**Background**

Guards at gates, depots and car parks check the undersides of parked vehicles with mirrors, which miss things and leave no record. They need a low, remote-controlled wheeled robot that drives under a vehicle and sends a continuous picture of its underside to a tablet. One person carries it from car to car.

**Goals**

- Height at most 110 mm; length and width at most 600 x 470 mm.
- Mass at most 15 kg, carried with one hand. The grip takes a jerk of 400 N.
- One pass shows a strip 1.4 m wide of an underside 250 mm above the road.
- Scanning at 0.3 to 1.0 m/s; a ramp of 1 in 10; a turning radius of at most 0.75 m at the rear axle.
- Objects 12 mm high pass underneath.
- Four hours of running at a mean 45 W. The battery is changed without tools.
- The driver sees ahead and upward, from 30 m away.
- Contact at front or rear stops the robot, with a blow of at most 500 N.
- A hand stop on the robot works even when its software hangs.

**Constraints**

- Dry yards with grit and drips, not rain; -10 to 40 °C. Someone may step on it by mistake: 800 N.
- It charges from the buyer's 22.2 V lithium chargers, which have a two-pin GX12 plug.
- 300 robots a year. Made parts cost at most $1,500 a robot, tooling included, written off over three years.
- The maker is a sheet-metal and machining shop that assembles security equipment. It buys in moulded parts, has no foundry, and two people assemble with hand tools.

---

**What 110 mm leaves**

Height rules everything. The floor plate's underside stands 15 mm above the road; the tyres sag by about 1 mm, so 14 mm remains for the 12 mm object. The floor takes 7.94 mm and the cover comes down from 110. Between floor and inner lid there is a bay 75 mm high for battery, camera and drives.

The loads follow from 15 kg. Each wheel carries about 37 N. On the ramp, gravity takes 15 N and rolling about 4 N. A front wheel that meets a kerb at 1.1 m/s brings ½ x 15 x 1.1² = 9 J; with some 6 mm of give in the tyre that is 2 x 9 / 0.006 = 3 kN. The steering's fork has to bear it.

**Looking up from a lying camera**

A line-scan camera suits a robot that moves past its subject. Stood upright, camera, plugs and lens need 42 + 12 + 98 = 152 mm; there are 87 above the floor. So the camera lies flat and a 45 degree mirror turns the view up through a fisheye. Its glass ends 1.5 mm below the top, in a shallow recess that leaves 160 degrees free: about 1.6 m at 250 mm. The recess drains through a pipe that crosses the bay and the floor.

Camera and lens share a plate on two dowels. The one by the lens has a round hole and places the plate; the far one has a slot and only stops it turning. Two 4.6 W lamps lie 44 mm before and behind the lens, leaning 30 degrees toward the scan line. Their heat goes through brackets into the lid.

**Steered wheels keep the picture straight**

Skid steering would save the linkage. Turning on the spot, though, scrubs with 0.8 x 147 x 0.125 = 15 N m, which asks about 1.9 N m of each side against the motors' rated 1.0. So the rear wheels drive and the front ones steer.

The ramp needs 19 x 0.05 / 2 = 0.5 N m a wheel. Two 100 mm gearmotors lie back to back, with 18 mm between them. A wheel straight on the gearbox shaft would send every blow into the gears; instead a 10 mm axle runs in two 6000 bearings, behind a 3 N m Oldham coupling. Peak torque is 1.9 N m.

The kingpins stand inside the hollow rims, 9 mm from the tyre's middle. Inboard of the tyre they would be some 34 mm away, and a struck wheel would twist the linkage nearly four times as hard. Standing still, the two wheels need about 0.5 N m at the servo, straight or at full lock; it is rated for 1.5. A servo saver gives way at 3 N m, below the servo's own 4.4 N m. At 45 degrees of servo the wheels stand at 32 and 17 degrees, a radius of about 0.6 m.

**A welded tray under a moulded skin**

A cast tub would need a tool of perhaps $100,000, over $110 a robot across 900 robots, before any metal. Laser-cut 5052 needs none: 3.04 mm walls sit on the floor plate's tabs and are welded. Milled 6061 forks and turned housings bolt to this tray.

The cover does earn a mould. Thermoforming would not give its lugs, magnet cups and rings. It is ABS, 3 mm thick, with panes cut from sheet, two of them bent once. ABS grows more than the aluminium below, by about 57e-6 x 30 x 200 = 0.3 mm at the nose for 30 K, so the lugs slide on the screws' collars. Fifteen rings stand 0.2 mm over the lid, many of them round its pillars, and take a foot. Nose and tail are PC-ABS mouldings; two flat antennas lie under the nose's plastic top, where metal would blind them.

**Grip, power and stopping**

The robot hangs from its tail. The handle is milled from 6061 plate, and fingers hook round a moulded deck that bears on its web. A pull of 400 N, 68 mm above the floor, makes 27 N m, or about 770 N in each of the four M5 screws.

The chargers fix the pack at 22.2 V; 10 Ah gives 222 Wh, or 4.9 hours at 45 W. Four D-ring screws close its hatch. The foam under the hatch needs only about 100 N, so fingers suffice.

Each bumper slides 1.5 mm against light springs and two switches, and trips at about 3 N. Gates, not software, then brake the motors. The power button's break contact does the same through a latch, and also cuts the servo's supply. After such a stop the robot is switched off and on again.

A lidar in the nose slows the robot to 0.15 m/s near obstacles. It scans a single plane, about 75 mm up, and misses whatever stays below that.

**Wires stay below, the cover lifts free**

Everything electrical is on the chassis; only the contact strips that the cover's edges still need will hang on a plug, which must part by hand. Most of the nose's cables run along the floor, under the left tie rod and through a clamp; the lid's leads hang in loops, so it lifts far enough to unplug them. Foam closes lid, hatch and lens, and clear hoods cover the lamps.

Assembly goes upward: welded tray, drives, forks, servo and rods, scanner, computer, battery box and board, then nose, tail and handle, the finished lid, wheels, battery and cover. For a battery change, four thumb screws come out, the skirts are pulled outward to free their barbs, and the cover lifts off.

**Check against the brief**

- Height: 110 mm as drawn, with no reserve but the tyres' sag. The tolerances must be shown to fit within that 1 mm, or the cover must come down.
- Length and width: met, 539 x 422 mm, or about 450 across the tyres at full lock. The front bumper asked for below, with 45 mm of travel instead of 1.5, makes it about 583 x 450.
- Mass: estimated at 13.6 kg without the larger front bumper and the contact strips asked for below; to be weighed with them.
- Jerk of 400 N: the screws see 770 / 14.2 = 54 MPa, against a yield of 450 even in A2-70 stainless; handle and deck to be tested.
- Strip of 1.4 m: met by geometry, 1.6 m; sharpness at its ends to be tested.
- Speed: met, 1.1 m/s at 22.2 V, where the controller caps it. On the 19 V or so of a nearly empty pack, gearboxes of 14:1 would give only about 0.9; the 12:1 ones give 0.9 x 14 / 12 = 1.05, which is to be tested at 19 V, as is the picture's exposure from 0.3 to 1.0 m/s.
- Ramp: torque met, 0.5 of 1.0 N m. At the ramp's foot the tail clears the road by less than 1 mm, so its lower edge and the rear bumper's must be raised; then to be tested.
- Turning radius: met, about 0.6 m.
- Clearance: met, 14 mm.
- Running time: met at room temperature, 4.9 h with a new pack; at -10 °C to be tested.
- Battery change without tools: met, though the cover must come off first.
- View ahead and upward: met by a nose camera and a top camera; 30 m of radio reach to be tested.
- Stop on contact: missed beside the front bumper, which covers only 190 mm of the width, and above both. The rear one spans the full 422 mm; at the tail's width, 344 mm, it would leave 39 mm open behind each rear wheel. The front one must span 450 mm, and contact strips that open the same stop loops must guard the edges above both.
- Blow of 500 N: missed. At creep speed I expect under 400 N, but a low obstacle can be met at full speed, with about 2 kN. The floor plate then backs the nose's wall. The lane must be clear. The whole front bumper must yield on springs by 2 x 9 / 400 = 0.045 m, since a pad soft enough for a wall bottoms out on a foot; this takes much of the 61 mm of spare length and a higher lower edge for the ramp. Its guides and springs, and its room before the steered wheels, have still to be worked out. Its blow is then to be measured, at the middle and at both ends. The lidar can't see behind, so the robot always creeps in reverse.
- Hand stop: in hardware; to be tested.
- Drips, grit, temperature and the 800 N step: to be tested. The rear bumper's free ends fail the step by sum: 800 x 99.5 / 267 = 298 MPa in the carrier, above 6061-T6's yield of 276. It must be deeper, and its guides worked out for the step.
- Charger: voltage and socket match. If the chargers don't start or fill the pack through the charge path's diode, a switch must replace it; to be tested.
- Cost: not costed; made parts and moulds must be priced against the $1,500 before release. The welded tray, sheet panes, one wheel design for all four corners and bought electronics serve it.

One more weak spot: in the 3 kN kerb blow the fork isn't yet shown to hold: bending alone gives 3000 x 54 / 820 = 198 of 276 MPa at its first screw, and twist and notch have to be added. The outer 608 bearing sees about 4 kN against a static rating near 1.4. Such a hit costs a set of bearings, and the steering arm, the fork's screws and the axle need a look. This stays open: the knuckle needs a stronger bearing and the fork a wider tail, or the wider bumper must meet the kerb first.

The model that follows doesn't yet have the larger front bumper and the contact strips. It can't be released before both are in, since it could injure a foot. The raised rear edges, the deeper rear carrier and the answer to the kerb blow are missing too.

design.py (build123d, millimetres) builds the pieces and their assembly, and ends with product, the parts list, where each made piece names the folder of its shop programs. Its other words: bodies: what moves as one, the first standing still; joins: how the copies of a body hold; joints: a tree, each at 0 in the pose drawn; stops: copies that meet at the end of a range; loops: pins that close a linkage; followers: pushed along until they touch; rolls: how it runs on the floor; springs: their two ends; cables: drawn only; order: each copy with the way it comes from, and how far; show: about six seconds of the product at work; along: threaded on before the wire is fixed; slings: cloth or cord fast to two bodies; yearly: how many are made in a year; spec: the ratings, loads, sizes and flows of such a product; drives: what moves each axis; tolerances: datums, sizes and fits that matter, by piece. Part 1 of 4:

FILE: design.py
"""Under-vehicle inspection robot: two driven rear wheels, Ackermann steering, line-scan camera.

x runs forward from the rear axle, y to the robot's left, z up from the ground.
"""
import functools
import math

from build123d import *


# Layout
HEIGHT = 110
WHEELBASE = 250
AXLE_Z = 50
CLEARANCE = 15
SIDES = (1, -1)  # left, right
GAP = 0.2  # between pieces that only lie beside each other
GLUE = 0.1
UP = (Align.CENTER, Align.CENTER, Align.MIN)
FORWARD = (Align.MIN, Align.CENTER, Align.CENTER)
DOWN = (Align.CENTER, Align.CENTER, Align.MAX)
CLINCH_H = {2.5: 1.5, 3: 1.5, 4: 2}
CLEAR = {2: 2.4, 2.5: 2.9, 3: 3.4, 4: 4.5, 5: 5.5, 6: 6.6}  # ISO 273
PITCH = {2: 0.4, 2.5: 0.45, 3: 0.5, 4: 0.7, 5: 0.8, 6: 1}
SUNK_HEAD = 2.24  # ISO 10642, times the thread

# Shell
SHELL_WALL = 3
DRAFT = 1  # skirts and fenders lean for the mould
SHELL_REAR, SHELL_Y, SHELL_EDGE_Z = -63, 179, 107.5
CREST_X, CREST_Y = -16, 124  # where the rear slope and the shoulders meet the deck
HOOD_X, HOOD_Y = 88, 142  # where the hood's ridge leaves the shoulder
KNEE_X, KNEE_Y, RIDGE_W, RIDGE_DROP = 224, 60, 19, 1.2
BROW_X, BROW_Z = 281, 108.5
TIP_X, TIP_Y, TIP_Z = 365, 130, 104.5
FENDER_Y, FENDER_Z, FENDER_R = 210, 107, 45
FENDER_REAR, FENDER_SWEEP = -55.5, 31.5
SKIRT_X, SKIRT_Z, SKIRT_FRONT = 74, 41, 180
ARCH_KNEE, ARCH_END = (207, 92), (246, 108)
PANE_T = 1.5
LEDGE = 6  # under the panes
PANEL_X, PANEL_Y, PANEL_EDGE = 309, 71, 1.2
STRIP_FRONT, STRIP_W, STRIP_R = 164, 92, 20
STATUS_X, STATUS_SIZE = 33.5, (93, 22)
LIGHT_X, LIGHT_PITCH, LIGHTS, LIGHT_D = 31.5, 10, 6, 3
WINDOW_AT, WINDOW_SIZE, WINDOW_R = (-4, 88), (86, 32), 3
LENS_X, BEZEL_D, RECESS_D, RECESS_DEPTH, BARREL_D = 117, 58, (56, 35), 9, 18  # the scanner's fisheye
BARREL_TOP, DOME_D = 102.5, 13
DOME_TOP = 108.5  # the clear front glass sees 160 degrees over the recess's rim: 1.6 m of an underside 250 above the road
MAGNETS = [(x, side * y) for x, y in ((20, 119), (262, 40)) for side in SIDES]  # they seat the cover
MAGNET_D, MAGNET_H, STRIKE_D, STRIKE_T, CUP_PLAY = 16, 4.5, 17.2, 1.9, 0.8
RIB_W, RIB_H = 1.6, 3
SPRUE_AT, SPRUE_HOLE = (138, 35), 8  # the sprue is drilled out under the centre strip
FOOT_D, FOOT_WALL = 10, 1.6  # rings under the deck, which land on the lid when a hand or a foot presses on it
LUG_W, LUG_T, LUG_Z, LUG_END, NOSE_LUG_Y, REAR_LUG_Y = 20, 2, 86, 10, 92, 140  # four thumb screws lock the cover through its lugs
LUG_HOLE, LUG_PLAY = 9, 1  # the screws' collars seat on the walls, and the lugs slide on them as the cover grows and shrinks with heat
CATCH_X, CATCH_Z, CATCH_HEAD = 110, 56, 7  # a barb in each skirt snaps under a screw's head
BARB_SIZE, BARB_LAND, BARB_TIP = (30, 11.5, 3.4), 3, 1  # its tip lies flush with the skirt's edge
BEZEL_PLAY, SEAL_SEAT = 0.5, 2  # between bezel and shell, and the ring of shell round it
BEZEL_SEAL, SEAL_Z, SEAL_GROOVE = (56, 2), 107.1, 2.65  # an O-ring closes that gap

# Lamps
LAMP_SIZE, LAMP_PLUG, LAMP_PAD_T = (44, 20), (10, 8), 0.5
LED_Y, LAMP_SOCKET_Y = 5, -6  # the row of LEDs and the socket under the board, from its middle
SCAN_OFFSET, SCAN_LAMP_Z, TOE_IN = 44, 98.2, 30  # two lamps lie crosswise, before and behind the fisheye, and lean toward the line that it scans
SCAN_LAMPS = [(LENS_X + way * SCAN_OFFSET, 0) for way in SIDES]
FAN_SIZE = (30, 7, 4.5)  # their beams reach from upright to 60 degrees inward: both light that line from 135 above the road upward
FAN_SLOT, FAN_LEDGE = (19, 84), 3  # in the shell, under the centre strip
LAMP_OPENING = (16, 49)  # in the lid
HOOD_SIZE, HOOD_H, HOOD_WALL, HOOD_LAND = (56, 27), 4.8, 1.2, 3
EAR_W, EAR_L, EAR_RELIEF, EAR_HOLE = 14, 16, 3, 10.5  # of the lamps' brackets
TOP_CAMERA_AT, TOP_LIGHT_AT = (WINDOW_AT[0] - 26, WINDOW_AT[1]), (WINDOW_AT[0] + 15, WINDOW_AT[1] - LED_Y)  # under the small window
LID_PIPE_HEAD, LID_PIPE_L = (4.5, 2), 1.7  # short light pipes seal the lid over the status LEDs

# Chassis: stock gauges of 5052 sheet
FLOOR_T, WALL_T, LID_T = 7.94, 3.04, 1.9
FLOOR_Z = CLEARANCE + FLOOR_T
PILLAR_H = 75
LID_Z = FLOOR_Z + PILLAR_H
LID_TOP = LID_Z + LID_T
FOAM_T, FOAM_SQUEEZED = 5, 3.5  # all foam is drawn at its free thickness
WALL_TOP = LID_Z - FOAM_SQUEEZED
BACK_X, BACK_Y = -60, 160
WAIST_X, WAIST_Y = 64, 172
WELL_X, WELL_Y, WALL_END = 192, 142, 289  # the well gives the front wheel room to steer
TAB_W, FLOOR_TABS, REAR_TAB_Z = 16, [(-42, BACK_Y), (30, BACK_Y), (219, WELL_Y), (274, WELL_Y)], 70  # locate the walls for welding

# Nose and tail
NOSE_WALL, PLAY = 3, 0.5
HOUSING_DRAFT = 0.6  # the upright walls lean for the mould
CHEEK_X, CHEEK_Y, CHEEK_Z, ARCH_R = 301, 162, 100, 48.5
NECK_X, NECK_R, NOSE_X, NOSE_Y, NOSE_Z, NOSE_R = 319, 8, 369, 105, 64.5, 10
EYE_Y, EYE_SIZE, EYE_T, EYE_SETBACK, EYE_DROP, EYE_SPLAY = 70.5, (29, 24), 2, 14, 22, 13
BULLET_D, BULLET_L, BULLET_HOLE = 20, 20, 20.24  # a drill of 51/64 inch
LIDAR_X, LIDAR_W = 334, 54
POCKET_Z, LIDAR_Z, LIDAR_HOLES, LIDAR_LEAD_Z = 36, 37.5, 42, 50  # it stands on four pads, clear of its pocket's floor
DRAIN_AT, DRAIN_D = (360, 0), 5  # from that pocket down through the floor plate
LIDAR_SLOT, LIDAR_SLOT_Z = (40, 10), 64  # passes the lidar's USB plug of 16 x 8, and lets its lead sink with it into the pocket
BUTT_W = 180  # over this width the floor plate backs the nose's wall, and takes a blow on the bumper
LUG_INSERT_L, LUG_PAD = 4, (12, 4.5)  # for the cover's screws
CHEEK_SPLAY = 20  # the walls behind the cheeks turn outward, so that a socket spanner goes on the ports' nuts
PORT_Y, PORT_RECESS, PORT_WALL = 132, 2.5, 2
PORTS = {"socket": (70, 17, 12), "button": (44, 14, 10)}  # height, recess, thread: M12 x 1 of a GX12 socket, M10 x 0.75
TAIL_X, TAIL_Z, TAIL_WALL = -135, 46, 2.5
INSERT_D, INSERT_L = 5, 8  # M4 heat-set insert
NOSE_SCREWS = [(x, side * y) for x, y in ((326, 78), (354, 44)) for side in SIDES]
TAIL_SCREWS = [(x, side * y) for x, y in ((-72, 70), (-118, 60)) for side in SIDES]

# Bumpers
BUMPER_Z, BUMPER_H, BUMPER_DEPTH, BUMPER_TRAVEL = 28, 22, 16, 1.5
FRONT_BUMPER_L, REAR_BUMPER_L = 190, 422  # the rear one also guards the wheels behind which it passes
CARRIER_T, CARRIER_H, PAD_END = 6.35, 15.875, 1.5
PAD_CELL, PAD_WALL, PAD_WEB = 15, 2, 1.5
GUIDE_Z, FRONT_GUIDE_Y, REAR_GUIDE_Y = 30, 89, 110
GUIDE_D, GUIDE_L, GUIDE_HEAD, GUIDE_BOX = 5, 25, (9, 4), 8
GUIDE_SLOT = (6.4, 5.2)  # lets the bar tilt, and the housing grow with heat
GUIDE_BOOT = (10.5, 10)  # flange and length of the bellows that close the nose's slots
SPRING_Z, FRONT_SPRING_Y, REAR_SPRING_Y = 29, 12, 75
SPRING_D, SPRING_WIRE, SPRING_FITTED, SPRING_FREE = 7, 0.4, 9, 13
SWITCH_SIZE, SWITCH_HOLES, PLUNGER_OUT, SWITCH_TRAVEL = (7, 13.3, 5.3), 8.3, 2.5, 2.1

# Handle and rear deck
HANDLE_X, HANDLE_W, HANDLE_Z, HANDLE_T = -131.5, 17.5, 95.5, 10
BOW = [(12, 0), (440, 7), (4, 0), (185, 35)]  # from the crown: length of a flat, or radius and angle of an arc
LEG_Y, LEG_Z, LEG_SCREWS = 131, 36, (137, 149)
DECK_FRONT, DECK_DROP = -88, 7
GRIP_L, GRIP_H, GRIP_R, DECK_WALL = 124, 19, 8, 3  # the deck's rounded front is the grip, and bears on a web of the handle
DECK_SCREW_Y, DECK_SCREW_Z, DECK_RIBS = 40, 78, (0, 80, 115)

# Wheels, with z outward from the hub's seat
TYRE_D, TYRE_W, TYRE_EDGE = 100, 38, 4
SEAT_Y, RIM_FACE = 195, 13
RIM_D, RIM_WALL, LIP_D, LIP_T = 84, 2.5, 90, 2.5
DISH_D, WEB_T = (80, 72), 8
SPOKES, SPOKE_W, SPOKE_T, SPOKE_R = 6, 3, 4, (16.5, 34.5)
HUB_D = 28
SLOT_W = (4.2, 5.6)
CAP_D, CAP_T = 22, 2
TREAD_T, TYRE_RIB, TYRE_SIDE = 2.5, 2.5, 3  # two air chambers let each tyre give about 1 mm under the robot's weight
HEX_AF, HEX_L = 12, 5.8  # 12 mm wheel hexagon
COLLAR_D, COLLAR_T = 17, 2.5

# Rear drive, in the wheel's own z
REAR_BEARING, REAR_SPACER = (10, 26, 8), (14.287, 8)  # 6000
REAR_RING = (22, 25.8)  # between the outer rings
REAR_SEATS = (-38, -22)
REAR_CLIP = (27.2, 1.2)  # DIN 472 for a bore of 26: groove, thickness
SEAL = (14, 28, 7)  # DIN 3760
HUB_FACE = -4
HOUSING_D, HOUSING_END, SPIGOT_D, FLANGE_D, FLANGE_T, FLANGE_PCD = 36, -41, 34, 58, 5, 48
FLANGE_Z = BACK_Y - SEAT_Y
COUPLING_D, COUPLING_L, COUPLING_HUB, COUPLING_GRIP = 25, 30, 11, 5  # each shaft enters its hub by 10
COUPLING_Z = REAR_SEATS[0] - REAR_SPACER[1] - COUPLING_L
AXLE_END, FLAT = -56, 0.8
MOTOR_Z, MOTOR_D, MOTOR_L, MOTOR_PILOT, MOTOR_PCD, MOTOR_SHAFT = -86, 42, 100, 25, 35, (8, 20)
MOTOR_Y = SEAT_Y + MOTOR_Z
BRACKET_W, BRACKET_H, BRACKET_FOOT, BRACKET_HOLES = 52, 52, 28, (18, 19)

# Steering
KINGPIN_Y, KINGPIN_D, KINGPIN_L = 180, 6, 10
FRONT_BEARING, FRONT_SPACER = (8, 22, 7), (11.112, 4)  # 608
FRONT_RING = (19, 21.8)
FRONT_SEATS = (-25, -14)
FRONT_CLIP = (23, 1)  # DIN 472 for a bore of 22
KNUCKLE_W, KNUCKLE_H, KNUCKLE_IN = 30, 38, 12
KNUCKLE_OUT = SEAT_Y + HUB_FACE - KINGPIN_Y
ARM, ARM_T, ARM_R = (40, 18), 8, 6
BUSH_D, BUSH_FLANGE, END_PLAY = 8, (12, 1), 0.1
FORK_W, FORK_NOSE, FORK_THROAT, FORK_BACK, FORK_TAIL, FORK_TAIL_H = 15, 7, 22, 36, 98, 23  # it bears 3 kN at the wheel
FORK_CROWN, FORK_RISE = 33, (8, 17)  # the upper jaw deepens toward its root
FORK_HALF = AXLE_Z - FLOOR_Z
JAW_Z = KNUCKLE_H / 2 + BUSH_FLANGE[1] + END_PLAY
FORK_SCREWS, FORK_DOWEL = (54, 90), 72  # inward from the kingpin
LEVER_R, LEVER_SPREAD, LEVER_T, DISC_PCD = 22, 8, 4.76, 14
LINK_X, LINK_Z = WHEELBASE - ARM[0], AXLE_Z + KNUCKLE_H / 2
SAVER_D, SPLINE_D, SPLINE_H, SAVER_WEB = 22, 6, 4, 2
SERVO_X, SERVO_SIZE, SERVO_OFFSET, SERVO_HOLES, SERVO_TOP = LINK_X + LEVER_R, (40, 20, 36), 10, (48, 10), 60
POST_SIZE, POST_H, EAR_T = (7.938, 19.05), 27, 2.5
BALL_D, BALL_W, EYE_D, ROD_D, ROD_START = 9.5, 7, 14, 7.938, 20
ROD_L = KINGPIN_Y - ARM[1] - LEVER_SPREAD - 2 * ROD_START
BOOT_X, BOOT_Z, BOOT_D, BOOT_FLANGE, BOOT_WALL, BOOT_CUFF, BOOT_NECK = 219, 68.5, 36, 46, 1.5, 6, 7
FOLDS, FOLD_PITCH, FOLD_DEPTH = 6, 7, 4
STEER = 45  # of the servo; the wheels then stand at 32 and 17 degrees, and a little further the inner arm stops in its window

# Equipment
BATTERY_AT, BATTERY_SIZE = (112, -100), (142, 80, 70)
PACK_HEAD, PACK_DROP, PACK_KEY = 26, 12, 16  # ahead of the 6 x 4 cells lie protection board and socket; the cut corners pass the hatch one way only
BOX_T, BOX_H, BOX_PLAY, BOX_END, BOX_EAR, BOX_HOLES = 2.28, 40, 0.5, 46, 11, (158, 64)
BOX_FLARE = (12, 20)  # length and angle of the lips that lead the pack in
PAD_FRAME = 6
HATCH_PLAY, HATCH_LAP, HATCH_T, HATCH_FOAM, THUMB_HOLES, THUMB_STOP, THUMB_HEAD = 3, 6, 1.52, 3, (96, 106), 4, (14, 2.2)
HATCH_Z = LID_Z + THUMB_STOP
BATTERY_Z = (FLOOR_Z + BOX_T + HATCH_Z - BATTERY_SIZE[2]) / 2  # between two pads
CAMERA_X, CAMERA_SIZE, CAMERA_HOLES = 63, (42, 44, 29), (28, 28)
PLATE_X, PLATE_SIZE, PLATE_T, PLATE_HOLES = 87, (98, 72), 6.35, (76, 58)
PLATE_SLOT, PLATE_SLOT_BAND = (6, 4.05), 0.02  # the dowel by the lens places the plate; the far one stands in this slot, and only keeps it from turning
CAMERA_Z = FLOOR_Z + PLATE_T + CAMERA_SIZE[2] / 2
MIRROR_W, MIRROR_HOLES = 28, [(7, side * 9) for side in SIDES]
SHOULDER_D, BEZEL_PILOT, BEZEL_PCD, BEZEL_TAP = 27, 27, 52, 6
LENS_FOAM, SHOULDER_Z = 3, LID_Z - 2.1
CUP_DRAIN, PIPE_D, PIPE_SEAL, PIPE_SQUEEZED, PIPE_SPIGOTS = (0, -19.5), 9.525, (7, 1.5), 1.2, (7.5, 2.6)  # from the foot of the lens's recess to the road
PIPE_AT = (LENS_X + CUP_DRAIN[0], CUP_DRAIN[1])
TOP_FLANGE, TOP_SPAN, TOP_BODY, TOP_BARREL = (22, 34, 5), 25, 12, 8.5
COMPUTER_AT, COMPUTER_SIZE, COMPUTER_HOLES = (108, 100), (100, 80, 28), (70, 90)
PORT_Z, PORT_DEPTH = 37, 6
COMPUTER_PORTS = {  # the way each socket faces, its place along that side, and its mouth
    "radio": (0, -31, (12, 9)), "lidar": (0, -15, (13, 6)), "front camera": (0, 2, (13, 6)), "supply": (0, 33, (11, 6)),
    "line camera": (270, -24, (12, 9)), "top camera": (180, 32, (13, 6))}
IMU_AT, IMU_SIZE, IMU_HOLES = (157, 0), (36, 36, 14), (26, 44)
RADIO_AT, RADIO_SIZE, RADIO_HOLES = (216, -75), (36, 64, 18), (26, 72)
UNIT_EAR = 2
ANTENNA_AT, ANTENNA_SIZE = (309, 66), (10, 40, 1)
BOARD_T = 1.6
MAIN_AT, MAIN_SIZE, MAIN_HOLES, STANDOFF_H = (106, 100), (140, 100), (130, 90), 35
MAIN_TOP = FLOOR_Z + STANDOFF_H + BOARD_T
SOCKETS = {  # on the main board, from its middle
    "battery": (34, -42), "line camera": (15, -44), "lamp 1": (4, -44), "lamp 2": (-5, -44), "status": (-20, -44), "right motor": (-43, -43),
    "left motor": (-63, -20), "bumper 3": (-64, 4), "bumper 4": (-64, 13), "lamp 3": (-64, 24),
    "charge": (64, -36.5), "button": (64, -27), "fill light": (64, -18.5), "bumper 2": (64, -11), "bumper 1": (64, -3.5), "servo": (64, 7),
    "inertial unit": (64, 19.5), "computer": (64, 33)}
STATUS_BOARD, STATUS_HOLES, LAMP_SPAN = (60, 22), [(way * 20, way * 7) for way in SIDES], 36
PILLARS = [(x, side * y) for x, y in ((-46, 50), (-46, 146), (80, 159), (178, 159), (282, 112), (284, 30)) for side in SIDES]
PILLARS += [(x, side * y) for x, y in ((30, 32), (LENS_X, 42)) for side in SIDES] + [(183, 0)]  # carry a foot on the deck past the scanner
FEET = [(x, y) for x, y in PILLARS if abs(y) <= 50]  # the shell's rings stand round the screws of the inner pillars,
FEET += [(LIGHT_X + way * 20, side * 15) for way in SIDES for side in SIDES]  # beside the status lights,
FEET += [(WINDOW_AT[0] - 6, WINDOW_AT[1] + side * 27) for side in SIDES]  # and beside the small window
GROMMET_Z, GROMMET_D, GROMMET_LEADS = 33, 10, 2
VENT_AT, VENT_D = (80, 60), 5
CLAMP_AT, CLAMP_SIZE, LANE_Z = (232, 55), (14, 56, 7), 26


# Shapes that several pieces share

def mirrored(points):
    """A closed outline from its left half."""
    return [*points, *((x, -y) for x, y in reversed(points))]


def outline(points, radii=0):
    """A flat face through these corners; radii rounds all of them, or each by its own."""
    radii = radii if isinstance(radii, list) else [radii] * len(points)
    turn = sum(a[0] * b[1] - b[0] * a[1] for a, b in zip(points, [*points[1:], points[0]]))
    with BuildSketch() as sketch:
        Polygon(*(points if turn > 0 else points[::-1]), align=None)
        for point, radius in zip(points, radii):
            if radius:
                fillet(sketch.vertices().sort_by_distance((*point, 0))[0], radius)
    return sketch.sketch


def prism(face, low, high, mode=Mode.ADD, plane=Plane.XY):
    """Extrudes a flat outline between two heights over a plane."""
    return extrude(plane.offset(low) * face, high - low, dir=plane.z_dir, mode=mode)


def block(x, y, z, mode=Mode.ADD):
    """A box between two values on each axis."""
    with Locations((min(x), min(y), min(z))):
        Box(*(abs(b - a) for a, b in (x, y, z)), align=Align.MIN, mode=mode)


def rod(d, low, high, mode=Mode.ADD, at=((0, 0),)):
    """Upright cylinders between two heights."""
    with Locations(*((x, y, min(low, high)) for x, y in at)):
        Cylinder(d / 2, abs(high - low), align=UP, mode=mode)


def bore(d, low, high, at=((0, 0),)):
    rod(d, low, high, Mode.SUBTRACT, at)


def turned(section, mode=Mode.ADD):
    """Revolves a section of (diameter, z) points about z."""
    revolve(Plane.XZ * outline([(d / 2, z) for d, z in section]), Axis.Z, mode=mode)


def rounded(size, radius, at=(0, 0)):
    with BuildSketch() as sketch:
        with Locations(at):
            RectangleRounded(*size, radius)
    return sketch.sketch


def circle_of(diameter, count=4, start=45):
    return [(diameter / 2 * math.cos(a), diameter / 2 * math.sin(a)) for a in (math.radians(start + 360 * k / count) for k in range(count))]


def grid(dx, dy, at=(0, 0)):
    return [(at[0] + i * dx / 2, at[1] + j * dy / 2) for i in SIDES for j in SIDES]


def facet(a, b, c, drop=0):
    """The plane through three points, facing up, and lowered by drop."""
    normal = (Vector(b) - Vector(a)).cross(Vector(c) - Vector(a))
    return Plane(Vector(a) - Vector(0, 0, drop), z_dir=normal if normal.Z > 0 else -normal)


def beside(path, distance):
    """The corners of a path that runs this far to the right of the given one."""
    ways = [(Vector(b) - Vector(a)).normalized() for a, b in zip(path, path[1:])]
    rights = [Vector(w.Y, -w.X) for w in (ways[0], *ways, ways[-1])]
    shifts = [(a + b) / (1 + a.dot(b)) * distance for a, b in zip(rights, rights[1:])]
    return [(x + shift.X, y + shift.Y) for (x, y), shift in zip(path, shifts)]


def turns(path):
    """The angle at each inner corner of a path, positive to the left."""
    headings = [math.degrees(math.atan2(b[1] - a[1], b[0] - a[0])) for a, b in zip(path, path[1:])]
    return [(b - a + 180) % 360 - 180 for a, b in zip(headings, headings[1:])]


def folded(path, t):
    """The section of a sheet that lies to the right of a path, bent at an inner radius of one thickness."""
    near = [0, *(t if angle > 0 else 2 * t for angle in turns(path)), 0]
    far = [radius and 3 * t - radius for radius in near]
    return outline(path + beside(path, t)[::-1], near + far[::-1])


def tube(inner, outer, low, high):
    with BuildPart() as part:
        rod(outer, low, high)
        bore(inner, low, high)
    return part.part


def hexagon(across, low, high, mode=Mode.ADD):
    with BuildSketch() as sketch:
        RegularPolygon(across / 2, 6, major_radius=False)
    prism(sketch.sketch, low, high, mode)


def countersink(thread, length, at):
    """Holes for ISO 10642 screws that come up through z = 0."""
    sink = SUNK_HEAD * thread / 2
    bore(CLEAR[thread], 0, length, at)
    with Locations(*at):
        Cone(sink, CLEAR[thread] / 2, sink - CLEAR[thread] / 2, align=UP, mode=Mode.SUBTRACT)


# The cover

LEAN = math.tan(math.radians(DRAFT))
NOSE_SLOPE = (BROW_Z - TIP_Z) / (TIP_X - BROW_X)
REAR_SLOPE = (HEIGHT - SHELL_EDGE_Z) / (CREST_X - SHELL_REAR)
PANEL_Z = BROW_Z - NOSE_SLOPE * (PANEL_X - BROW_X)
PANEL_PLANE = Plane((PANEL_X, 0, PANEL_Z - PANE_T), x_dir=(1, 0, -NOSE_SLOPE), z_dir=(NOSE_SLOPE, 0, 1))
REBATE = PANE_T + GLUE


@functools.cache
def roofline(drop=0):
    """All that lies under the shell's facets, lowered by drop."""
    room = (SHELL_REAR - 10, TIP_X + 10), (-SHELL_Y - 10, SHELL_Y + 10), (0, HEIGHT - drop)
    ramp = facet((BROW_X, 0, HEIGHT), (BROW_X, 1, HEIGHT), (PANEL_X - 2, 0, PANEL_Z), drop)
    foot = HEIGHT - RIDGE_DROP
    with BuildPart() as hood:
        block(*room)
        for side in SIDES:
            ridge = facet((HOOD_X, side * HOOD_Y, HEIGHT), (KNEE_X, side * KNEE_Y, HEIGHT), (KNEE_X + 4, side * (KNEE_Y + RIDGE_W), foot), drop)
            split(bisect_by=ridge, keep=Keep.BOTTOM)
        split(bisect_by=ramp, keep=Keep.BOTTOM)
    with BuildPart() as tongue:
        block(*room)
        for side in SIDES:
            split(bisect_by=facet((0, side * KNEE_Y, HEIGHT), (1, side * KNEE_Y, HEIGHT), (0, side * (KNEE_Y + RIDGE_W), foot), drop), keep=Keep.BOTTOM)
        split(bisect_by=ramp, keep=Keep.BOTTOM)
    with BuildPart() as roof:
        block(*room)
        split(bisect_by=facet((HOOD_X + 2, 0, HEIGHT), (BROW_X, 0, BROW_Z), (BROW_X, 1, BROW_Z), drop), keep=Keep.BOTTOM)  # wings
        split(bisect_by=facet((BROW_X, 0, BROW_Z), (BROW_X, 1, BROW_Z), (TIP_X, 0, TIP_Z), drop), keep=Keep.BOTTOM)  # nose
        add([hood.part, tongue.part])
        split(bisect_by=facet((CREST_X, 0, HEIGHT), (CREST_X, 1, HEIGHT), (SHELL_REAR, 0, SHELL_EDGE_Z), drop), keep=Keep.BOTTOM)
        for side in SIDES:
            shoulder = facet((CREST_X, side * CREST_Y, HEIGHT), (HOOD_X, side * HOOD_Y, HEIGHT), (SHELL_REAR, side * SHELL_Y, SHELL_EDGE_Z), drop)
            split(bisect_by=shoulder, keep=Keep.BOTTOM)
    return roof.part


def panel_plan(margin=0):
    corners = mirrored([(0, PANEL_Y), (TIP_X - PANEL_X - PANEL_EDGE, TIP_Y - 2 * PANEL_EDGE)])
    return outline(beside([corners[-1], *corners, corners[0]], -margin)[1:-1], 0.5)


def strip_plan(margin=0, rear=SHELL_REAR):
    half = STRIP_W / 2 + margin
    return outline(mirrored([(rear, half), (STRIP_FRONT + margin, half)]), [0, STRIP_R + margin, STRIP_R + margin, 0])


def grown(size, margin):
    return tuple(side + 2 * margin for side in size)


@functools.cache
def shell_outside():
    """The shell as a solid that stands on the ground, with the rebates for its panes."""
    spread = LEAN * FENDER_Z
    with BuildPart() as fender:
        side = outline([(FENDER_REAR - spread, 0), (SKIRT_X, 0), (SKIRT_X, FENDER_Z), (FENDER_REAR, FENDER_Z)], [0, 0, 0, FENDER_R])
        prism(side, SHELL_Y - 1, FENDER_Y + 5, plane=Plane.XZ)
        bore(2 * FENDER_SWEEP, 0, HEIGHT, [(SKIRT_X, -FENDER_Y)])
        split(bisect_by=Plane((0, -FENDER_Y, FENDER_Z), z_dir=(0, 1, -LEAN)))
    with BuildPart() as rebates:
        prism(strip_plan(GAP, SHELL_REAR - 5), LID_TOP, HEIGHT + 1)
        prism(rounded(grown(WINDOW_SIZE, GAP), WINDOW_R + GAP, WINDOW_AT), LID_TOP, HEIGHT + 1)
        add(roofline(REBATE), mode=Mode.SUBTRACT)
        prism(panel_plan(GAP), -GLUE, 2 * PANE_T, plane=PANEL_PLANE)
    with BuildPart() as body:
        plan = outline(mirrored([(SHELL_REAR, SHELL_Y), (BROW_X, SHELL_Y), (TIP_X, TIP_Y)]))
        extrude(Plane.XY.offset(HEIGHT + 1) * plan, -HEIGHT - 1, taper=-DRAFT)
        add(roofline(), mode=Mode.INTERSECT)
        add([fender.part, fender.part.mirror(Plane.XZ)])
        add(rebates.part, mode=Mode.SUBTRACT)
    return body.part


def nose_wall_x(z):
    """The front face of the nose's upper wall, which leans back."""
    return NECK_X - math.tan(math.radians(HOUSING_DRAFT)) * (z - NOSE_Z)


# On each lug's inner face, with z pointing out
NOSE_LUGS = [Location((nose_wall_x(LUG_Z) + LUG_PLAY, side * NOSE_LUG_Y, LUG_Z), (0, 90 - HOUSING_DRAFT, 0)) for side in SIDES]
REAR_LUGS = [Location((BACK_X - LUG_PLAY, side * REAR_LUG_Y, LUG_Z), (0, -90, 0)) for side in SIDES]
BARB_TOP = CATCH_Z - CATCH_HEAD / 2
BARB_Y = SHELL_Y - SHELL_WALL + LEAN * (HEIGHT - BARB_TOP) - GLUE
BARBS = [Location((CATCH_X, side * BARB_Y, BARB_TOP), (0, 0, 90 - 90 * side)) * Rot(90 + DRAFT, 0, 0) for side in SIDES]


def cover_lugs():
    """Each tapers for the mould, and its tip has a lead-in."""
    tip, slope = LUG_Z - LUG_END, math.tan(math.radians(HOUSING_DRAFT))
    with BuildPart() as lugs:
        for way, face, thick, y in ((1, nose_wall_x(LUG_Z) + LUG_PLAY, LUG_T, NOSE_LUG_Y), (-1, BACK_X - LUG_PLAY, 2 * LUG_T, REAR_LUG_Y)):
            section = [(-slope * (HEIGHT - LUG_Z), HEIGHT), (slope * (LUG_END - 3), tip + 3), (1.2, tip), (thick - slope * LUG_END, tip), (thick + slope * (HEIGHT - LUG_Z), HEIGHT)]
            for side in SIDES:
                with BuildPart(mode=Mode.PRIVATE) as lug:
                    drafted(oblong((SHELL_REAR - 9, TIP_X), (side * y - LUG_W / 2, side * y + LUG_W / 2)), tip, HEIGHT, HANGING)
                    prism(outline([(face + way * x, z) for x, z in section]), -SHELL_Y, SHELL_Y, Mode.INTERSECT, Plane.XZ)
                add(lug.part)
        add(shell_outside(), mode=Mode.INTERSECT)
    return lugs.part


def make_skirt_barb():
    """Solvent-bonded inside a skirt. Its ramp spreads the skirt over a screw's head, and a finger that pulls the skirt out by 3 frees it."""
    width, length, thick = BARB_SIZE
    with BuildPart() as barb:
        drafted(oblong((-width / 2, width / 2), (-length, 0), 1), 0, thick, DRAFT)
        split(bisect_by=facet((0, -BARB_LAND, thick), (1, -BARB_LAND, thick), (0, -length, BARB_TIP)), keep=Keep.BOTTOM)
    return barb.part


def fan_slots():
    with BuildSketch() as slots:
        for way in SIDES:
            add(rounded(FAN_SLOT, 3, (LENS_X + way * (BEZEL_D + FAN_SLOT[0]) / 2, 0)))
        add(strip_plan(-FAN_LEDGE), mode=Mode.INTERSECT)
        with Locations((LENS_X, 0)):
            Circle(BEZEL_D / 2 + BEZEL_PLAY + SEAL_SEAT, mode=Mode.SUBTRACT)
    return slots.sketch


def make_shell(drilled=True):
    under = HEIGHT - SHELL_WALL
    inner_y, arch_x, arch_z = SHELL_Y - SHELL_WALL, FENDER_REAR + SHELL_WALL, FENDER_Z - SHELL_WALL
    fall = LEAN * (arch_z - SKIRT_Z)
    with BuildPart() as backing:  # keeps the wall even under the centre strip, where the melt enters
        prism(strip_plan(SHELL_WALL, SHELL_REAR - 9), LID_TOP, HEIGHT)
        bore(THUMB_HEAD[0] + 4, LID_TOP, HEIGHT, THUMB_SCREWS)
        add(roofline(SHELL_WALL + REBATE), mode=Mode.SUBTRACT)
    with BuildPart() as room:
        section = outline([(-inner_y - LEAN * HEIGHT, 0), (inner_y + LEAN * HEIGHT, 0), (inner_y, HEIGHT), (-inner_y, HEIGHT)])
        prism(section, SHELL_REAR - 8, TIP_X + 8, plane=Plane.YZ)
        far = TIP_X + 8
        arches = [(SHELL_REAR - 8, 0), (far, 0), (far, ARCH_END[1]), ARCH_END, ARCH_KNEE, (SKIRT_FRONT, SKIRT_Z), (SHELL_REAR - 8, SKIRT_Z)]
        prism(outline(arches, [0, 0, 0, 0, 40, 18, 0]), -FENDER_Y, FENDER_Y, plane=Plane.XZ)
        add(roofline(SHELL_WALL), mode=Mode.INTERSECT)
        add(backing.part, mode=Mode.SUBTRACT)
    rear_arch = [(SHELL_REAR, 0), (SKIRT_X + 20, 0), (SKIRT_X + 20, SKIRT_Z), (SKIRT_X + fall, SKIRT_Z), (SKIRT_X, arch_z), (arch_x, arch_z),
                 (arch_x - fall, SKIRT_Z), (SHELL_REAR, SKIRT_Z)]
    with BuildPart() as ribs:
        for y in (-110, -55, 55, 110):
            block((BROW_X - 66, TIP_X - 62), (y - RIB_W / 2, y + RIB_W / 2), (0, HEIGHT))
        for x in (BROW_X - 66, BROW_X - 6):
            block((x - RIB_W / 2, x + RIB_W / 2), (-WELL_Y, WELL_Y), (0, HEIGHT))
        add(roofline(SHELL_WALL / 2), mode=Mode.INTERSECT)
        add(roofline(SHELL_WALL + RIB_H - 0.5), mode=Mode.SUBTRACT)
    socket, mouth, seat = MAGNET_D + 2 * CUP_PLAY, LID_TOP + 1, LID_TOP + MAGNET_H + STRIKE_T + GLUE
    with BuildPart() as cup:  # drops over a magnet, with room for the cover to grow with heat about the bezel
        turned([(0, under + 1), (0, seat), (socket, seat), (socket + 0.3, mouth + 0.6), (socket + 1.5, mouth), (socket + 3.4, mouth), (socket + 3.8, under + 1)])
    with BuildPart() as feet:
        outer, sole = FOOT_D + 2 * FOOT_WALL, LID_TOP + GAP
        with BuildPart(mode=Mode.PRIVATE) as foot:
            turned([(FOOT_D + 0.2, sole), (outer - 0.2, sole), (outer + 0.1, HEIGHT), (FOOT_D - 0.1, HEIGHT)])
        with Locations(*FEET):
            add(foot.part)
        add(cover_lugs())
        add(roofline(REBATE + 0.7), mode=Mode.INTERSECT)
    seat_d, seat_z = BEZEL_D + 2 * BEZEL_PLAY, under - REBATE
    with BuildPart() as shell:
        add(shell_outside())
        add(room.part, mode=Mode.SUBTRACT)
        prism(outline(rear_arch, [0, 0, 0, 9, 0, FENDER_R - SHELL_WALL, 0, 0]), -FENDER_Y - 5, FENDER_Y + 5, Mode.SUBTRACT, Plane.XZ)
        add([ribs.part, feet.part])
        with Locations(*MAGNETS):
            add(cup.part)
        # Openings under the panes, for lamps, cameras and antennas
        bore(seat_d, LID_TOP, HEIGHT, [(LENS_X, 0)])
        with Locations((LENS_X, 0, seat_z)):
            Cone(seat_d / 2 + 0.6, seat_d / 2, 1.1, align=UP, mode=Mode.SUBTRACT)  # leads the O-ring in
        prism(rounded((LIGHTS * LIGHT_PITCH, STATUS_SIZE[1] - 2 * LEDGE), 3, (LIGHT_X, 0)), LID_TOP, HEIGHT, Mode.SUBTRACT)
        prism(rounded(grown(WINDOW_SIZE, -LEDGE + 1), 3, WINDOW_AT), LID_TOP, HEIGHT, Mode.SUBTRACT)
        prism(fan_slots(), LID_TOP, HEIGHT, Mode.SUBTRACT)
        prism(panel_plan(-2 * LEDGE), -SHELL_WALL, PANE_T, Mode.SUBTRACT, PANEL_PLANE)
        if drilled:
            bore(SPRUE_HOLE, LID_TOP, HEIGHT, [SPRUE_AT])
            with Locations(*NOSE_LUGS, *REAR_LUGS):
                bore(LUG_HOLE, -1, 2 * LUG_T)
    return shell.part


def make_nose_panel():
    with BuildPart() as panel:
        prism(panel_plan(), 0, PANE_T)
    return panel.part


def creased(plan):
    """A pane that is bent over the shell's rear crest, with its flat underside on z = 0."""
    drop = REAR_SLOPE * (CREST_X - SHELL_REAR + 5)
    section = [(SHELL_REAR - 5, -drop), (CREST_X, 0), (BROW_X, 0), (BROW_X, PANE_T), (CREST_X, PANE_T), (SHELL_REAR - 5, PANE_T - drop)]
    with BuildPart() as pane:
        prism(plan, -10, 10)
        prism(outline(section), -SHELL_Y, SHELL_Y, Mode.INTERSECT, Plane.XZ)
    return pane.part


def centre_strip_plan():
    with BuildSketch() as plan:
        add(strip_plan())
        add(rounded(grown(STATUS_SIZE, GAP), 1 + GAP, (STATUS_X + 2, 0)), mode=Mode.SUBTRACT)
        with Locations((LENS_X, 0)):
            Circle(BEZEL_D / 2 + 0.4, mode=Mode.SUBTRACT)
    return plan.sketch


def make_centre_strip():
    return creased(centre_strip_plan())


def make_lamp_window():
    return creased(rounded(WINDOW_SIZE, WINDOW_R, WINDOW_AT))


LIGHT_SPOTS = [(LIGHT_X + LIGHT_PITCH * (k - (LIGHTS - 1) / 2), 0) for k in range(LIGHTS)]


def make_status_window():
    with BuildPart() as window:
        prism(rounded(STATUS_SIZE, 1, (STATUS_X + 2, 0)), 0, PANE_T)
        bore(LIGHT_D + GLUE, 0, PANE_T, LIGHT_SPOTS)
    return window.part


def make_light_pipe():
    with BuildPart() as pipe:
        rod(LIGHT_D, -6.5, 0)
    return pipe.part


def make_lid_pipe():
    return stepped((LIGHT_D, -LID_PIPE_L, 0), (LID_PIPE_HEAD[0], 0, LID_PIPE_HEAD[1]))


def make_strike_disc():
    with BuildPart() as strike:
        rod(STRIKE_D, 0, STRIKE_T)
    return strike.part


# The chassis

WALL_PATH = [(BACK_X, BACK_Y), (WAIST_X - (WAIST_Y - BACK_Y), BACK_Y), (WAIST_X, WAIST_Y), (WELL_X, WAIST_Y), (WELL_X, WELL_Y), (WALL_END, WELL_Y)]
NOSE_PATH = [(CHEEK_X, CHEEK_Y), (NECK_X, NOSE_Y), (NOSE_X, NOSE_Y), (NOSE_X, 0)]
WALL_H = WALL_TOP - CLEARANCE
LID_FRONT, NOSE_BACK = WALL_END + 9, WALL_END + GAP
CLINCH_HOLE = {2.5: 4.2, 3: 4.2, 4: 5.4}
BRACKET_SCREWS = [(way * BRACKET_HOLES[0], side * (MOTOR_Y + BRACKET_HOLES[1])) for side in SIDES for way in SIDES]
FORK_SPOTS = [(WHEELBASE, side * (KINGPIN_Y - y)) for side in SIDES for y in FORK_SCREWS]
SERVO_SCREWS = grid(*SERVO_HOLES, (SERVO_X + SERVO_OFFSET, 0))
PLATE_SPOTS = grid(*PLATE_HOLES, (PLATE_X, 0))
PLATE_SCREWS, PLATE_DOWELS = PLATE_SPOTS[::3], PLATE_SPOTS[1:3]
SCANNER_SCREWS = grid(*CAMERA_HOLES, (CAMERA_X, 0)) + [(LENS_X + x, y) for x, y in MIRROR_HOLES]
FORK_DOWELS = [(WHEELBASE, side * (KINGPIN_Y - FORK_DOWEL)) for side in SIDES]
HANDLE_SCREWS = [(HANDLE_X + HANDLE_W / 2, side * y) for side in SIDES for y in LEG_SCREWS]
UNIT_SCREWS = grid(*IMU_HOLES, IMU_AT) + grid(*RADIO_HOLES, RADIO_AT)
CASE_SCREWS = grid(*COMPUTER_HOLES, COMPUTER_AT) + grid(*BOX_HOLES, BATTERY_AT)
FLOOR_TAPS = {3: SERVO_SCREWS + UNIT_SCREWS + grid(*MAIN_HOLES, MAIN_AT), 4: BRACKET_SCREWS + PLATE_SCREWS + CASE_SCREWS + PILLARS, 5: FORK_SPOTS}
FLOOR_SINKS = {4: NOSE_SCREWS + TAIL_SCREWS, 5: HANDLE_SCREWS}
DOWEL_D, DOWEL_DEPTH, DOWEL_FIT = 4, 7, 0.03  # so tight in the floor, and so free in what they locate


def on_cheek(path, y):
    """The point of a cheek's line at this y."""
    (x0, y0), (x1, y1) = path[:2]
    return x0 + (x1 - x0) * (y - y0) / (y1 - y0), y


def on_splay(path, drop=0):
    """Where a cheek's line meets the splayed wall behind it, taken this far inward."""
    (x0, y0), (x1, y1), slope = *path[:2], math.tan(math.radians(CHEEK_SPLAY))
    run = (x1 - x0) / (y1 - y0)
    return on_cheek(path, (WELL_Y - drop + slope * (x0 - run * y0 - NOSE_BACK)) / (1 - slope * run))


def floor_plan():
    inset = NOSE_WALL + PLAY
    tail, ears = TAIL_X + TAIL_WALL + PLAY, BACK_X - inset
    wall, nose = beside(WALL_PATH, WALL_T + GAP), beside(NOSE_PATH, inset)
    half = [(tail, WAIST_Y - TAIL_WALL - PLAY), (ears, WAIST_Y - TAIL_WALL - PLAY), (ears, wall[0][1]), *wall[1:-1], (NOSE_BACK + 1, wall[-1][1]),
            on_splay(nose, inset), *nose[1:-1]]
    radii = [1, 1, 1, 2 * WALL_T + GAP, WALL_T, WALL_T, 2 * WALL_T + GAP, 1.5, 1.5, NECK_R + inset, NOSE_R - inset]
    with BuildSketch() as plan:
        add(outline(mirrored(half), radii + radii[::-1]))
        for x, y in FLOOR_TABS:
            with Locations((x, 0)):
                Rectangle(TAB_W, 2 * y)
        add(rounded((10, BUTT_W), 1, (NOSE_X - NOSE_WALL - GAP - 5, 0)))
    return plan.sketch


def make_floor_plate():
    with BuildPart() as floor:
        prism(floor_plan(), 0, FLOOR_T)
        for thread, at in FLOOR_TAPS.items():
            bore(thread, 0, FLOOR_T, at)
        for thread, at in FLOOR_SINKS.items():
            countersink(thread, FLOOR_T, at)
        bore(DOWEL_D - DOWEL_FIT, 0, FLOOR_T, FORK_DOWELS + PLATE_DOWELS)
        bore(DRAIN_D, 0, FLOOR_T, [DRAIN_AT])
        bore(PIPE_SEAL[0] + GLUE, 0, FLOOR_T, [PIPE_AT])
    return floor.part


def wall_openings():
    """As seen from the side, with z from the wall's lower edge."""
    with BuildSketch() as holes:
        with Locations((0, AXLE_Z - CLEARANCE)):
            Circle(SPIGOT_D / 2 + 0.15)
            with Locations(*circle_of(FLANGE_PCD)):
                Circle(CLINCH_HOLE[4] / 2)
        add(rounded((FORK_W + 2, FORK_TAIL_H + 2), 1, (WHEELBASE, FLOOR_T + FORK_TAIL_H / 2)))
        with Locations((BOOT_X, BOOT_Z - CLEARANCE)):
            Circle(BOOT_D / 2)  # tie rod and steering arm
        with Locations((CATCH_X, CATCH_Z - CLEARANCE)):
            Circle(CLINCH_HOLE[4] / 2)  # the skirt's catch
        with Locations(*((x, 0) for x, _ in FLOOR_TABS)):
            Rectangle(TAB_W + GAP, 2 * FLOOR_T)  # the wall rests on the floor's tabs
        with Locations((BACK_X, REAR_TAB_Z - CLEARANCE)):
            Rectangle(2 * WALL_T, TAB_W + GAP)  # the rear wall's tab holds it upright
    return holes.sketch


def make_left_wall():
    with BuildPart() as wall:
        prism(folded(WALL_PATH, WALL_T), 0, WALL_H)
        prism(wall_openings(), -WAIST_Y, 0, Mode.SUBTRACT, Plane.XZ)
    return wall.part


def make_right_wall():
    with BuildPart() as wall:
        mirror(make_left_wall(), Plane.XZ)
    return wall.part


def make_rear_wall():
    half = BACK_Y - WALL_T
    with BuildPart() as wall:
        block((-half, half), (0, WALL_TOP - FLOOR_Z), (0, WALL_T))
        with Locations((0, REAR_TAB_Z - FLOOR_Z)):
            Box(2 * BACK_Y, TAB_W, WALL_T, align=UP)
        bore(GROMMET_D, 0, WALL_T, [(0, GROMMET_Z - FLOOR_Z)])
        bore(VENT_D, 0, WALL_T, [(VENT_AT[0], VENT_AT[1] - FLOOR_Z)])
        bore(CLINCH_HOLE[4], 0, WALL_T, [(side * REAR_LUG_Y, LUG_Z - FLOOR_Z) for side in SIDES])
    return wall.part


# A lamp board's frame: x runs along its LEDs, y away from the fisheye, and z = 0 is its underside.
LAMPS = [Location((*at, SCAN_LAMP_Z), (0, 0, -90 * way)) * Rot(TOE_IN, 0, 0) * Pos(0, -LED_Y, -BOARD_T) for at, way in zip(SCAN_LAMPS, SIDES)]
LAMPS += [Location((*TOP_LIGHT_AT, LID_TOP + LAMP_PAD_T))]
LAMP_SEATS = [lamp * Pos(0, 0, -LAMP_PAD_T) for lamp in LAMPS]
LAMP_SPOTS = [(way * LAMP_SPAN / 2, 0) for way in SIDES]
EAR_Y = (LID_Z - LAMP_SEATS[0].position.Z) / math.sin(math.radians(TOE_IN))  # where a bracket's slope meets the lid
EAR_X = LAMP_SIZE[0] / 2 + EAR_RELIEF + EAR_W / 2
EARS = [Location((way * EAR_X, EAR_Y, 0), (-TOE_IN, 0, 0)) * Pos(0, EAR_HOLE, 0) for way in SIDES]
EAR_SCREWS = [tuple((seat * ear).position)[:2] for seat in LAMP_SEATS[:2] for ear in EARS]
TOP_LIGHT_SCREWS = [(TOP_LIGHT_AT[0] + x, TOP_LIGHT_AT[1] + y) for x, y in LAMP_SPOTS]
TOP_SPOTS = [(0, side * TOP_SPAN / 2) for side in SIDES]
TOP_SCREWS = [(TOP_CAMERA_AT[0] + x, TOP_CAMERA_AT[1] + y) for x, y in TOP_SPOTS]
BEZEL_SPOTS = circle_of(BEZEL_PCD, 3, 90)
BEZEL_SCREWS = [(LENS_X + x, y) for x, y in BEZEL_SPOTS]
STATUS_SCREWS = [(LIGHT_X + x, y) for x, y in STATUS_HOLES]

THUMB_SCREWS = grid(*THUMB_HOLES, BATTERY_AT)
GASKET_W = 7


def lid_plan(inset=0):
    edge = beside([(BACK_X, 0), *WALL_PATH[:-1], (LID_FRONT, WELL_Y), (LID_FRONT, 0)], inset)[1:-1]
    radii = [2, WALL_T, 2 * WALL_T, 2 * WALL_T, WALL_T, 2]
    return outline(mirrored(edge), radii + radii[::-1])


def pack_plan(margin=0):
    """The battery's outline, this much larger all round."""
    x, y = BATTERY_SIZE[0] / 2, BATTERY_SIZE[1] / 2
    corners = mirrored([(-x, y), (x - PACK_KEY, y), (x, y - PACK_KEY)])
    return outline(beside([corners[-1], *corners, corners[0]], -margin)[1:-1], 4 + margin)


def make_inner_lid():
    with BuildPart() as lid:
        prism(lid_plan(), 0, LID_T)
        prism(Pos(*BATTERY_AT) * pack_plan(HATCH_PLAY), 0, LID_T, Mode.SUBTRACT)
        for at in SCAN_LAMPS:
            prism(rounded(LAMP_OPENING, 2, at), 0, LID_T, Mode.SUBTRACT)
        prism(rounded(LAMP_PLUG, 1, (TOP_LIGHT_AT[0], TOP_LIGHT_AT[1] + LAMP_SOCKET_Y)), 0, LID_T, Mode.SUBTRACT)
        bore(LIGHT_D + GLUE, 0, LID_T, LIGHT_SPOTS)
        bore(PIPE_SEAL[0] + 2 * GAP, 0, LID_T, [PIPE_AT])
        bore(BEZEL_PILOT + GAP, 0, LID_T, [(LENS_X, 0)])
        bore(CLEAR[3], 0, LID_T, BEZEL_SCREWS)
        bore(BARREL_D + 2 * GAP, 0, LID_T, [TOP_CAMERA_AT])
        bore(CLEAR[2.5], 0, LID_T, TOP_SCREWS + EAR_SCREWS)
        bore(CLEAR[4], 0, LID_T, PILLARS)
        bore(CLINCH_HOLE[3], 0, LID_T, MAGNETS + THUMB_SCREWS)
        bore(CLINCH_HOLE[2.5], 0, LID_T, TOP_LIGHT_SCREWS + STATUS_SCREWS)
    return lid.part


def make_lid_gasket():
    with BuildPart() as gasket:
        prism(lid_plan(), 0, FOAM_T)
        prism(lid_plan(GASKET_W), 0, FOAM_T, Mode.SUBTRACT)
    return gasket.part


def make_lens_gasket():
    return tube(BEZEL_BORE, SHOULDER_D, 0, LENS_FOAM)


EAR_PATH = [(-LAMP_SIZE[1] / 2, 0), (EAR_Y, 0), (EAR_Y + EAR_L * math.cos(math.radians(TOE_IN)), -EAR_L * math.sin(math.radians(TOE_IN)))]


def plug_notch():
    """Open toward a lamp's lower edge, for its socket."""
    return rounded((LAMP_PLUG[0], 2 * LAMP_PLUG[1]), 1.5, (0, LAMP_SOCKET_Y - LAMP_PLUG[1] / 2))


def bracket_cutouts():
    """In the slope of a lamp's bracket: the socket's notch, the holes for two nuts, and the reliefs that part the slope's tongue from the ears."""
    with BuildSketch() as cutouts:
        add(plug_notch())
        with Locations(*LAMP_SPOTS):
            Circle(CLINCH_HOLE[2.5] / 2)
        for way in SIDES:
            add(rounded((EAR_RELIEF, 2 * EAR_L), 1.4, (way * (LAMP_SIZE[0] + EAR_RELIEF) / 2, EAR_Y + EAR_L - 3.5)))
    return cutouts.sketch


def make_lamp_bracket():
    """Hangs under the lid by two ears. It toes a scan lamp in, and leads its heat to the lid."""
    with BuildPart() as bracket:
        for way in SIDES:
            prism(folded(EAR_PATH, WALL_T), *sorted((way * LAMP_SIZE[0] / 2, way * (EAR_X + EAR_W / 2))), plane=Plane.YZ)
        Box(*LAMP_SIZE, WALL_T, align=DOWN)
        prism(bracket_cutouts(), -EAR_L, 0, Mode.SUBTRACT)
        with Locations(*EARS):
            bore(CLINCH_HOLE[2.5], -WALL_T, 0)
    return bracket.part


def make_lamp_pad():  # glass-backed silicone of 3 W/mK: it passes the board's heat, and insulates its copper
    with BuildPart() as pad:
        prism(rounded(LAMP_SIZE, 2), 0, LAMP_PAD_T)
        prism(plug_notch(), 0, LAMP_PAD_T, Mode.SUBTRACT)
        bore(CLEAR[2.5], 0, LAMP_PAD_T, LAMP_SPOTS)
    return pad.part


def hood_outside():
    with BuildPart() as hood:
        drafted(rounded(HOOD_SIZE, 4), 0, HOOD_WALL, DRAFT)
        drafted(rounded(grown(HOOD_SIZE, HOOD_WALL - HOOD_LAND), 2 + HOOD_WALL), 0, HOOD_H, DRAFT)
        fillet(hood.edges().group_by(Axis.Z)[-1], HOOD_WALL + 0.4)
    return hood.part


def make_lamp_hood():  # a clear cap, bonded to the lid all round: the lamp under it lies inside the sealed bay
    with BuildPart() as room:
        drafted(rounded(grown(HOOD_SIZE, -HOOD_LAND), 2), 0, HOOD_H - HOOD_WALL, DRAFT)
        fillet(room.edges().group_by(Axis.Z)[-1], 0.4)
    with BuildPart() as hood:
        add(hood_outside())
        add(room.part, mode=Mode.SUBTRACT)
    return hood.part


PIPE_L = PILLAR_H - PIPE_SQUEEZED
PIPE_OUTSIDE = [(PIPE_SEAL[0] - 0.6, -PIPE_SPIGOTS[0]), (PIPE_SEAL[0], 0.5 - PIPE_SPIGOTS[0]), (PIPE_SEAL[0], 0), (PIPE_D, 0), (PIPE_D, PIPE_L), (PIPE_SEAL[0], PIPE_L),
                (PIPE_SEAL[0], PIPE_L + PIPE_SPIGOTS[1] - 0.5), (PIPE_SEAL[0] - 0.6, PIPE_L + PIPE_SPIGOTS[1])]


def make_drain_pipe():  # stands in the floor plate, and presses an O-ring to the lid under the bezel's drain
    with BuildPart() as pipe:
        turned([*PIPE_OUTSIDE, (DRAIN_D, PIPE_OUTSIDE[-1][1]), (DRAIN_D, PIPE_OUTSIDE[0][1])])
    return pipe.part


BOX_SIZE = grown(BATTERY_SIZE[:2], BOX_PLAY + BOX_T)
BOX_CORNER = 5


def box_ears():
    """The box is screwed down outside its walls, clear of the cells."""
    with BuildSketch() as ears:
        with GridLocations(1, BOX_HOLES[1], 1, 2):
            RectangleRounded(BOX_HOLES[0] + BOX_EAR, BOX_EAR, 2)
        with Locations(*grid(*BOX_HOLES)):
            Circle(CLEAR[4] / 2, mode=Mode.SUBTRACT)
    return ears.sketch


def box_channel(span):
    """The outside of the box's section, from one flared lip to the other."""
    length, angle = BOX_FLARE[0], math.radians(BOX_FLARE[1])
    half = [(span / 2 + length * math.sin(angle), BOX_H + length * math.cos(angle)), (span / 2, BOX_H), (span / 2, 0)]
    return [*half, *((-x, z) for x, z in reversed(half))]


def make_battery_box():
    length, width = BOX_SIZE
    with BuildPart() as box:
        for span, across, plane in ((length, BOX_END, Plane.XZ), (width, length - 2 * BOX_CORNER, Plane.YZ)):
            prism(folded(box_channel(span), BOX_T), -across / 2, across / 2, plane=plane)
        prism(box_ears(), 0, BOX_T)
    return box.part


CELLS_SIZE = (BATTERY_SIZE[0] - PACK_HEAD, BATTERY_SIZE[1])
CELLS_AT = (BATTERY_AT[0] - PACK_HEAD / 2, BATTERY_AT[1])


def make_battery_pad():  # soft foam, 20 kPa at 30%, like the hatch's gasket: shutting the lid takes about 100 N
    with BuildPart() as pad:
        prism(rounded(grown(CELLS_SIZE, -3), 4), 0, FOAM_T)
        prism(rounded(grown(CELLS_SIZE, -3 - PAD_FRAME), 4), 0, FOAM_T, Mode.SUBTRACT)
    return pad.part


def make_battery_lid():
    with BuildPart() as lid:
        with BuildSketch():
            add(pack_plan(HATCH_PLAY + HATCH_LAP))
            with GridLocations(THUMB_HOLES[0], 1, 2, 1):
                RectangleRounded(THUMB_HEAD[0], THUMB_HOLES[1] + 12, 5)
        extrude(amount=HATCH_T)
        bore(CLEAR[3], 0, HATCH_T, grid(*THUMB_HOLES))
    return lid.part


def make_hatch_gasket():
    with BuildPart() as gasket:
        prism(pack_plan(HATCH_PLAY + HATCH_LAP), 0, HATCH_FOAM)
        prism(pack_plan(HATCH_PLAY), 0, HATCH_FOAM, Mode.SUBTRACT)
    return gasket.part


# Nose, tail and handle

EYE_NORMAL = Vector(EYE_DROP, 0, EYE_SETBACK).normalized()
EYES = [Plane((NOSE_X - EYE_SETBACK / 2, side * EYE_Y, NOSE_Z - EYE_DROP / 2), x_dir=(0, 1, 0), z_dir=EYE_NORMAL) for side in SIDES]
CHEEK_PLANE = Plane((on_cheek(NOSE_PATH, PORT_Y)[0], -PORT_Y, CLEARANCE), x_dir=(NECK_X - CHEEK_X, CHEEK_Y - NOSE_Y, 0),
                    z_dir=(CHEEK_Y - NOSE_Y, CHEEK_X - NECK_X, 0))
PORT_PLANES = {name: Plane(Location(CHEEK_PLANE) * Rot(-HOUSING_DRAFT, 0, 0) * Pos(0, z - CLEARANCE, 0)) for name, (z, _, _) in PORTS.items()}
CHEEK_NORMAL = PORT_PLANES["socket"].z_dir
FRONT_GUIDES = [Location((NOSE_X, side * FRONT_GUIDE_Y, GUIDE_Z)) for side in SIDES]
REAR_GUIDES = [Location((TAIL_X, side * REAR_GUIDE_Y, GUIDE_Z), (0, 0, 180)) for side in SIDES]
FRONT_SPRINGS = [Location((NOSE_X, side * FRONT_SPRING_Y, SPRING_Z)) for side in SIDES]
REAR_SPRINGS = [Location((TAIL_X, side * REAR_SPRING_Y, SPRING_Z), (0, 0, 180)) for side in SIDES]
GUIDE_STOP, SPRING_SEAT = BUMPER_TRAVEL - GUIDE_L, BUMPER_TRAVEL - SPRING_FITTED
SWITCH_X = GUIDE_STOP - GUIDE_HEAD[1] - PLUNGER_OUT - SWITCH_SIZE[0] / 2
SHELF_Z = GUIDE_HEAD[0] / 2 + 0.5
SWITCH_Z = SHELF_Z - SWITCH_SIZE[2] / 2
SWITCH_SPOTS = [(SWITCH_X - 0.5, way * SWITCH_HOLES / 2) for way in SIDES]
ALONG_X = Rot(0, 90, 0)
STANDING, HANGING = HOUSING_DRAFT, -HOUSING_DRAFT


def drafted(face, low, high, angle, mode=Mode.ADD, level=None):
    """A prism with draft, which has this outline at its foot or at the given level."""
    with BuildPart() as solid:
        prism(face, low, high)
        draft([side for side in solid.faces() if side.bounding_box().size.Z > GAP], Plane.XY.offset(low if level is None else level), angle)
    add(solid.part, mode=mode)


def oblong(x, y, radius=0):
    return outline([(x[0], y[0]), (x[1], y[0]), (x[1], y[1]), (x[0], y[1])], radius)


def circle_at(d, at):
    return Pos(*at) * Face(Wire.make_circle(d / 2))


def bumper_pins(guides, springs, reach):
    """The room that a bumper's guides and springs take in their housing."""
    with BuildSketch() as slot:
        SlotOverall(*GUIDE_SLOT)
    with BuildPart() as guide:
        prism(slot.sketch, GUIDE_STOP - 1, reach, plane=Plane.YZ)
    with BuildPart() as spring:
        drafted(circle_at(SPRING_D + 0.5, (0, 0)), SPRING_SEAT, reach, HANGING)
    return [place * guide.part for place in guides] + [place * ALONG_X * spring.part for place in springs]


def bumper_mounts(guides, springs, roof, spring_roof, seat_end):
    """Ribs that hang from a housing's roof; x points out. Each guide runs in the wall and in a rib behind it, which carries the switch."""
    top, low, level, seat = roof - GUIDE_Z + 1, 2 - GUIDE_BOX, GUIDE_D / 2, SPRING_D / 2 + 1.6
    with BuildPart() as box:
        drafted(oblong((GUIDE_STOP, -1.5), (-GUIDE_BOX, GUIDE_BOX), 1), low, top, HANGING, level=level)
        drafted(oblong((GUIDE_STOP + 2.5, 1), (2 - GUIDE_BOX, GUIDE_BOX - 2), 0.8), low, top, STANDING, Mode.SUBTRACT, level)
        for x, y in SWITCH_SPOTS:
            drafted(circle_at(4.4, (x, y)), SHELF_Z, top, HANGING)
            drafted(oblong((x, GUIDE_STOP + 1), (y - 0.7, y + 0.7)), SHELF_Z + 1, top, HANGING)
        for spot in SWITCH_SPOTS:
            drafted(circle_at(1.75, spot), SHELF_Z, SHELF_Z + 8.5, STANDING, Mode.SUBTRACT)
    with BuildPart() as rib:
        drafted(oblong((SPRING_SEAT - 1.5, seat_end), (-seat, seat), 0.8), -seat, spring_roof - SPRING_Z + 1, HANGING)
    add([place * box.part for place in guides] + [place * rib.part for place in springs])
    add(bumper_pins(guides, springs, 1), mode=Mode.SUBTRACT)


def insert_bosses(at, roof):
    """Cored bosses that stand on the floor plate, for M4 heat-set inserts."""
    for spot in at:
        drafted(circle_at(2 * INSERT_D, spot), FLOOR_Z, roof + 1, HANGING)
        drafted(circle_at(INSERT_D - 0.3, spot), FLOOR_Z, roof, STANDING, Mode.SUBTRACT)
    bore(INSERT_D, FLOOR_Z, FLOOR_Z + INSERT_L, at)


def port_recesses(reach):
    """The recesses of the charge socket and the power button open toward the front."""
    with BuildPart() as recesses:
        for name, (_, recess, _) in PORTS.items():
            extrude(PORT_PLANES[name].offset(-PORT_RECESS) * circle_at(recess, (0, 0)), reach, dir=(1, 0, 0))
    return recesses.part


POCKET, EYE_SEAT = LIDAR_W / 2 + 3, -EYE_T - GLUE
LIDAR_SCREWS = grid(LIDAR_HOLES, LIDAR_HOLES, (LIDAR_X, 0))
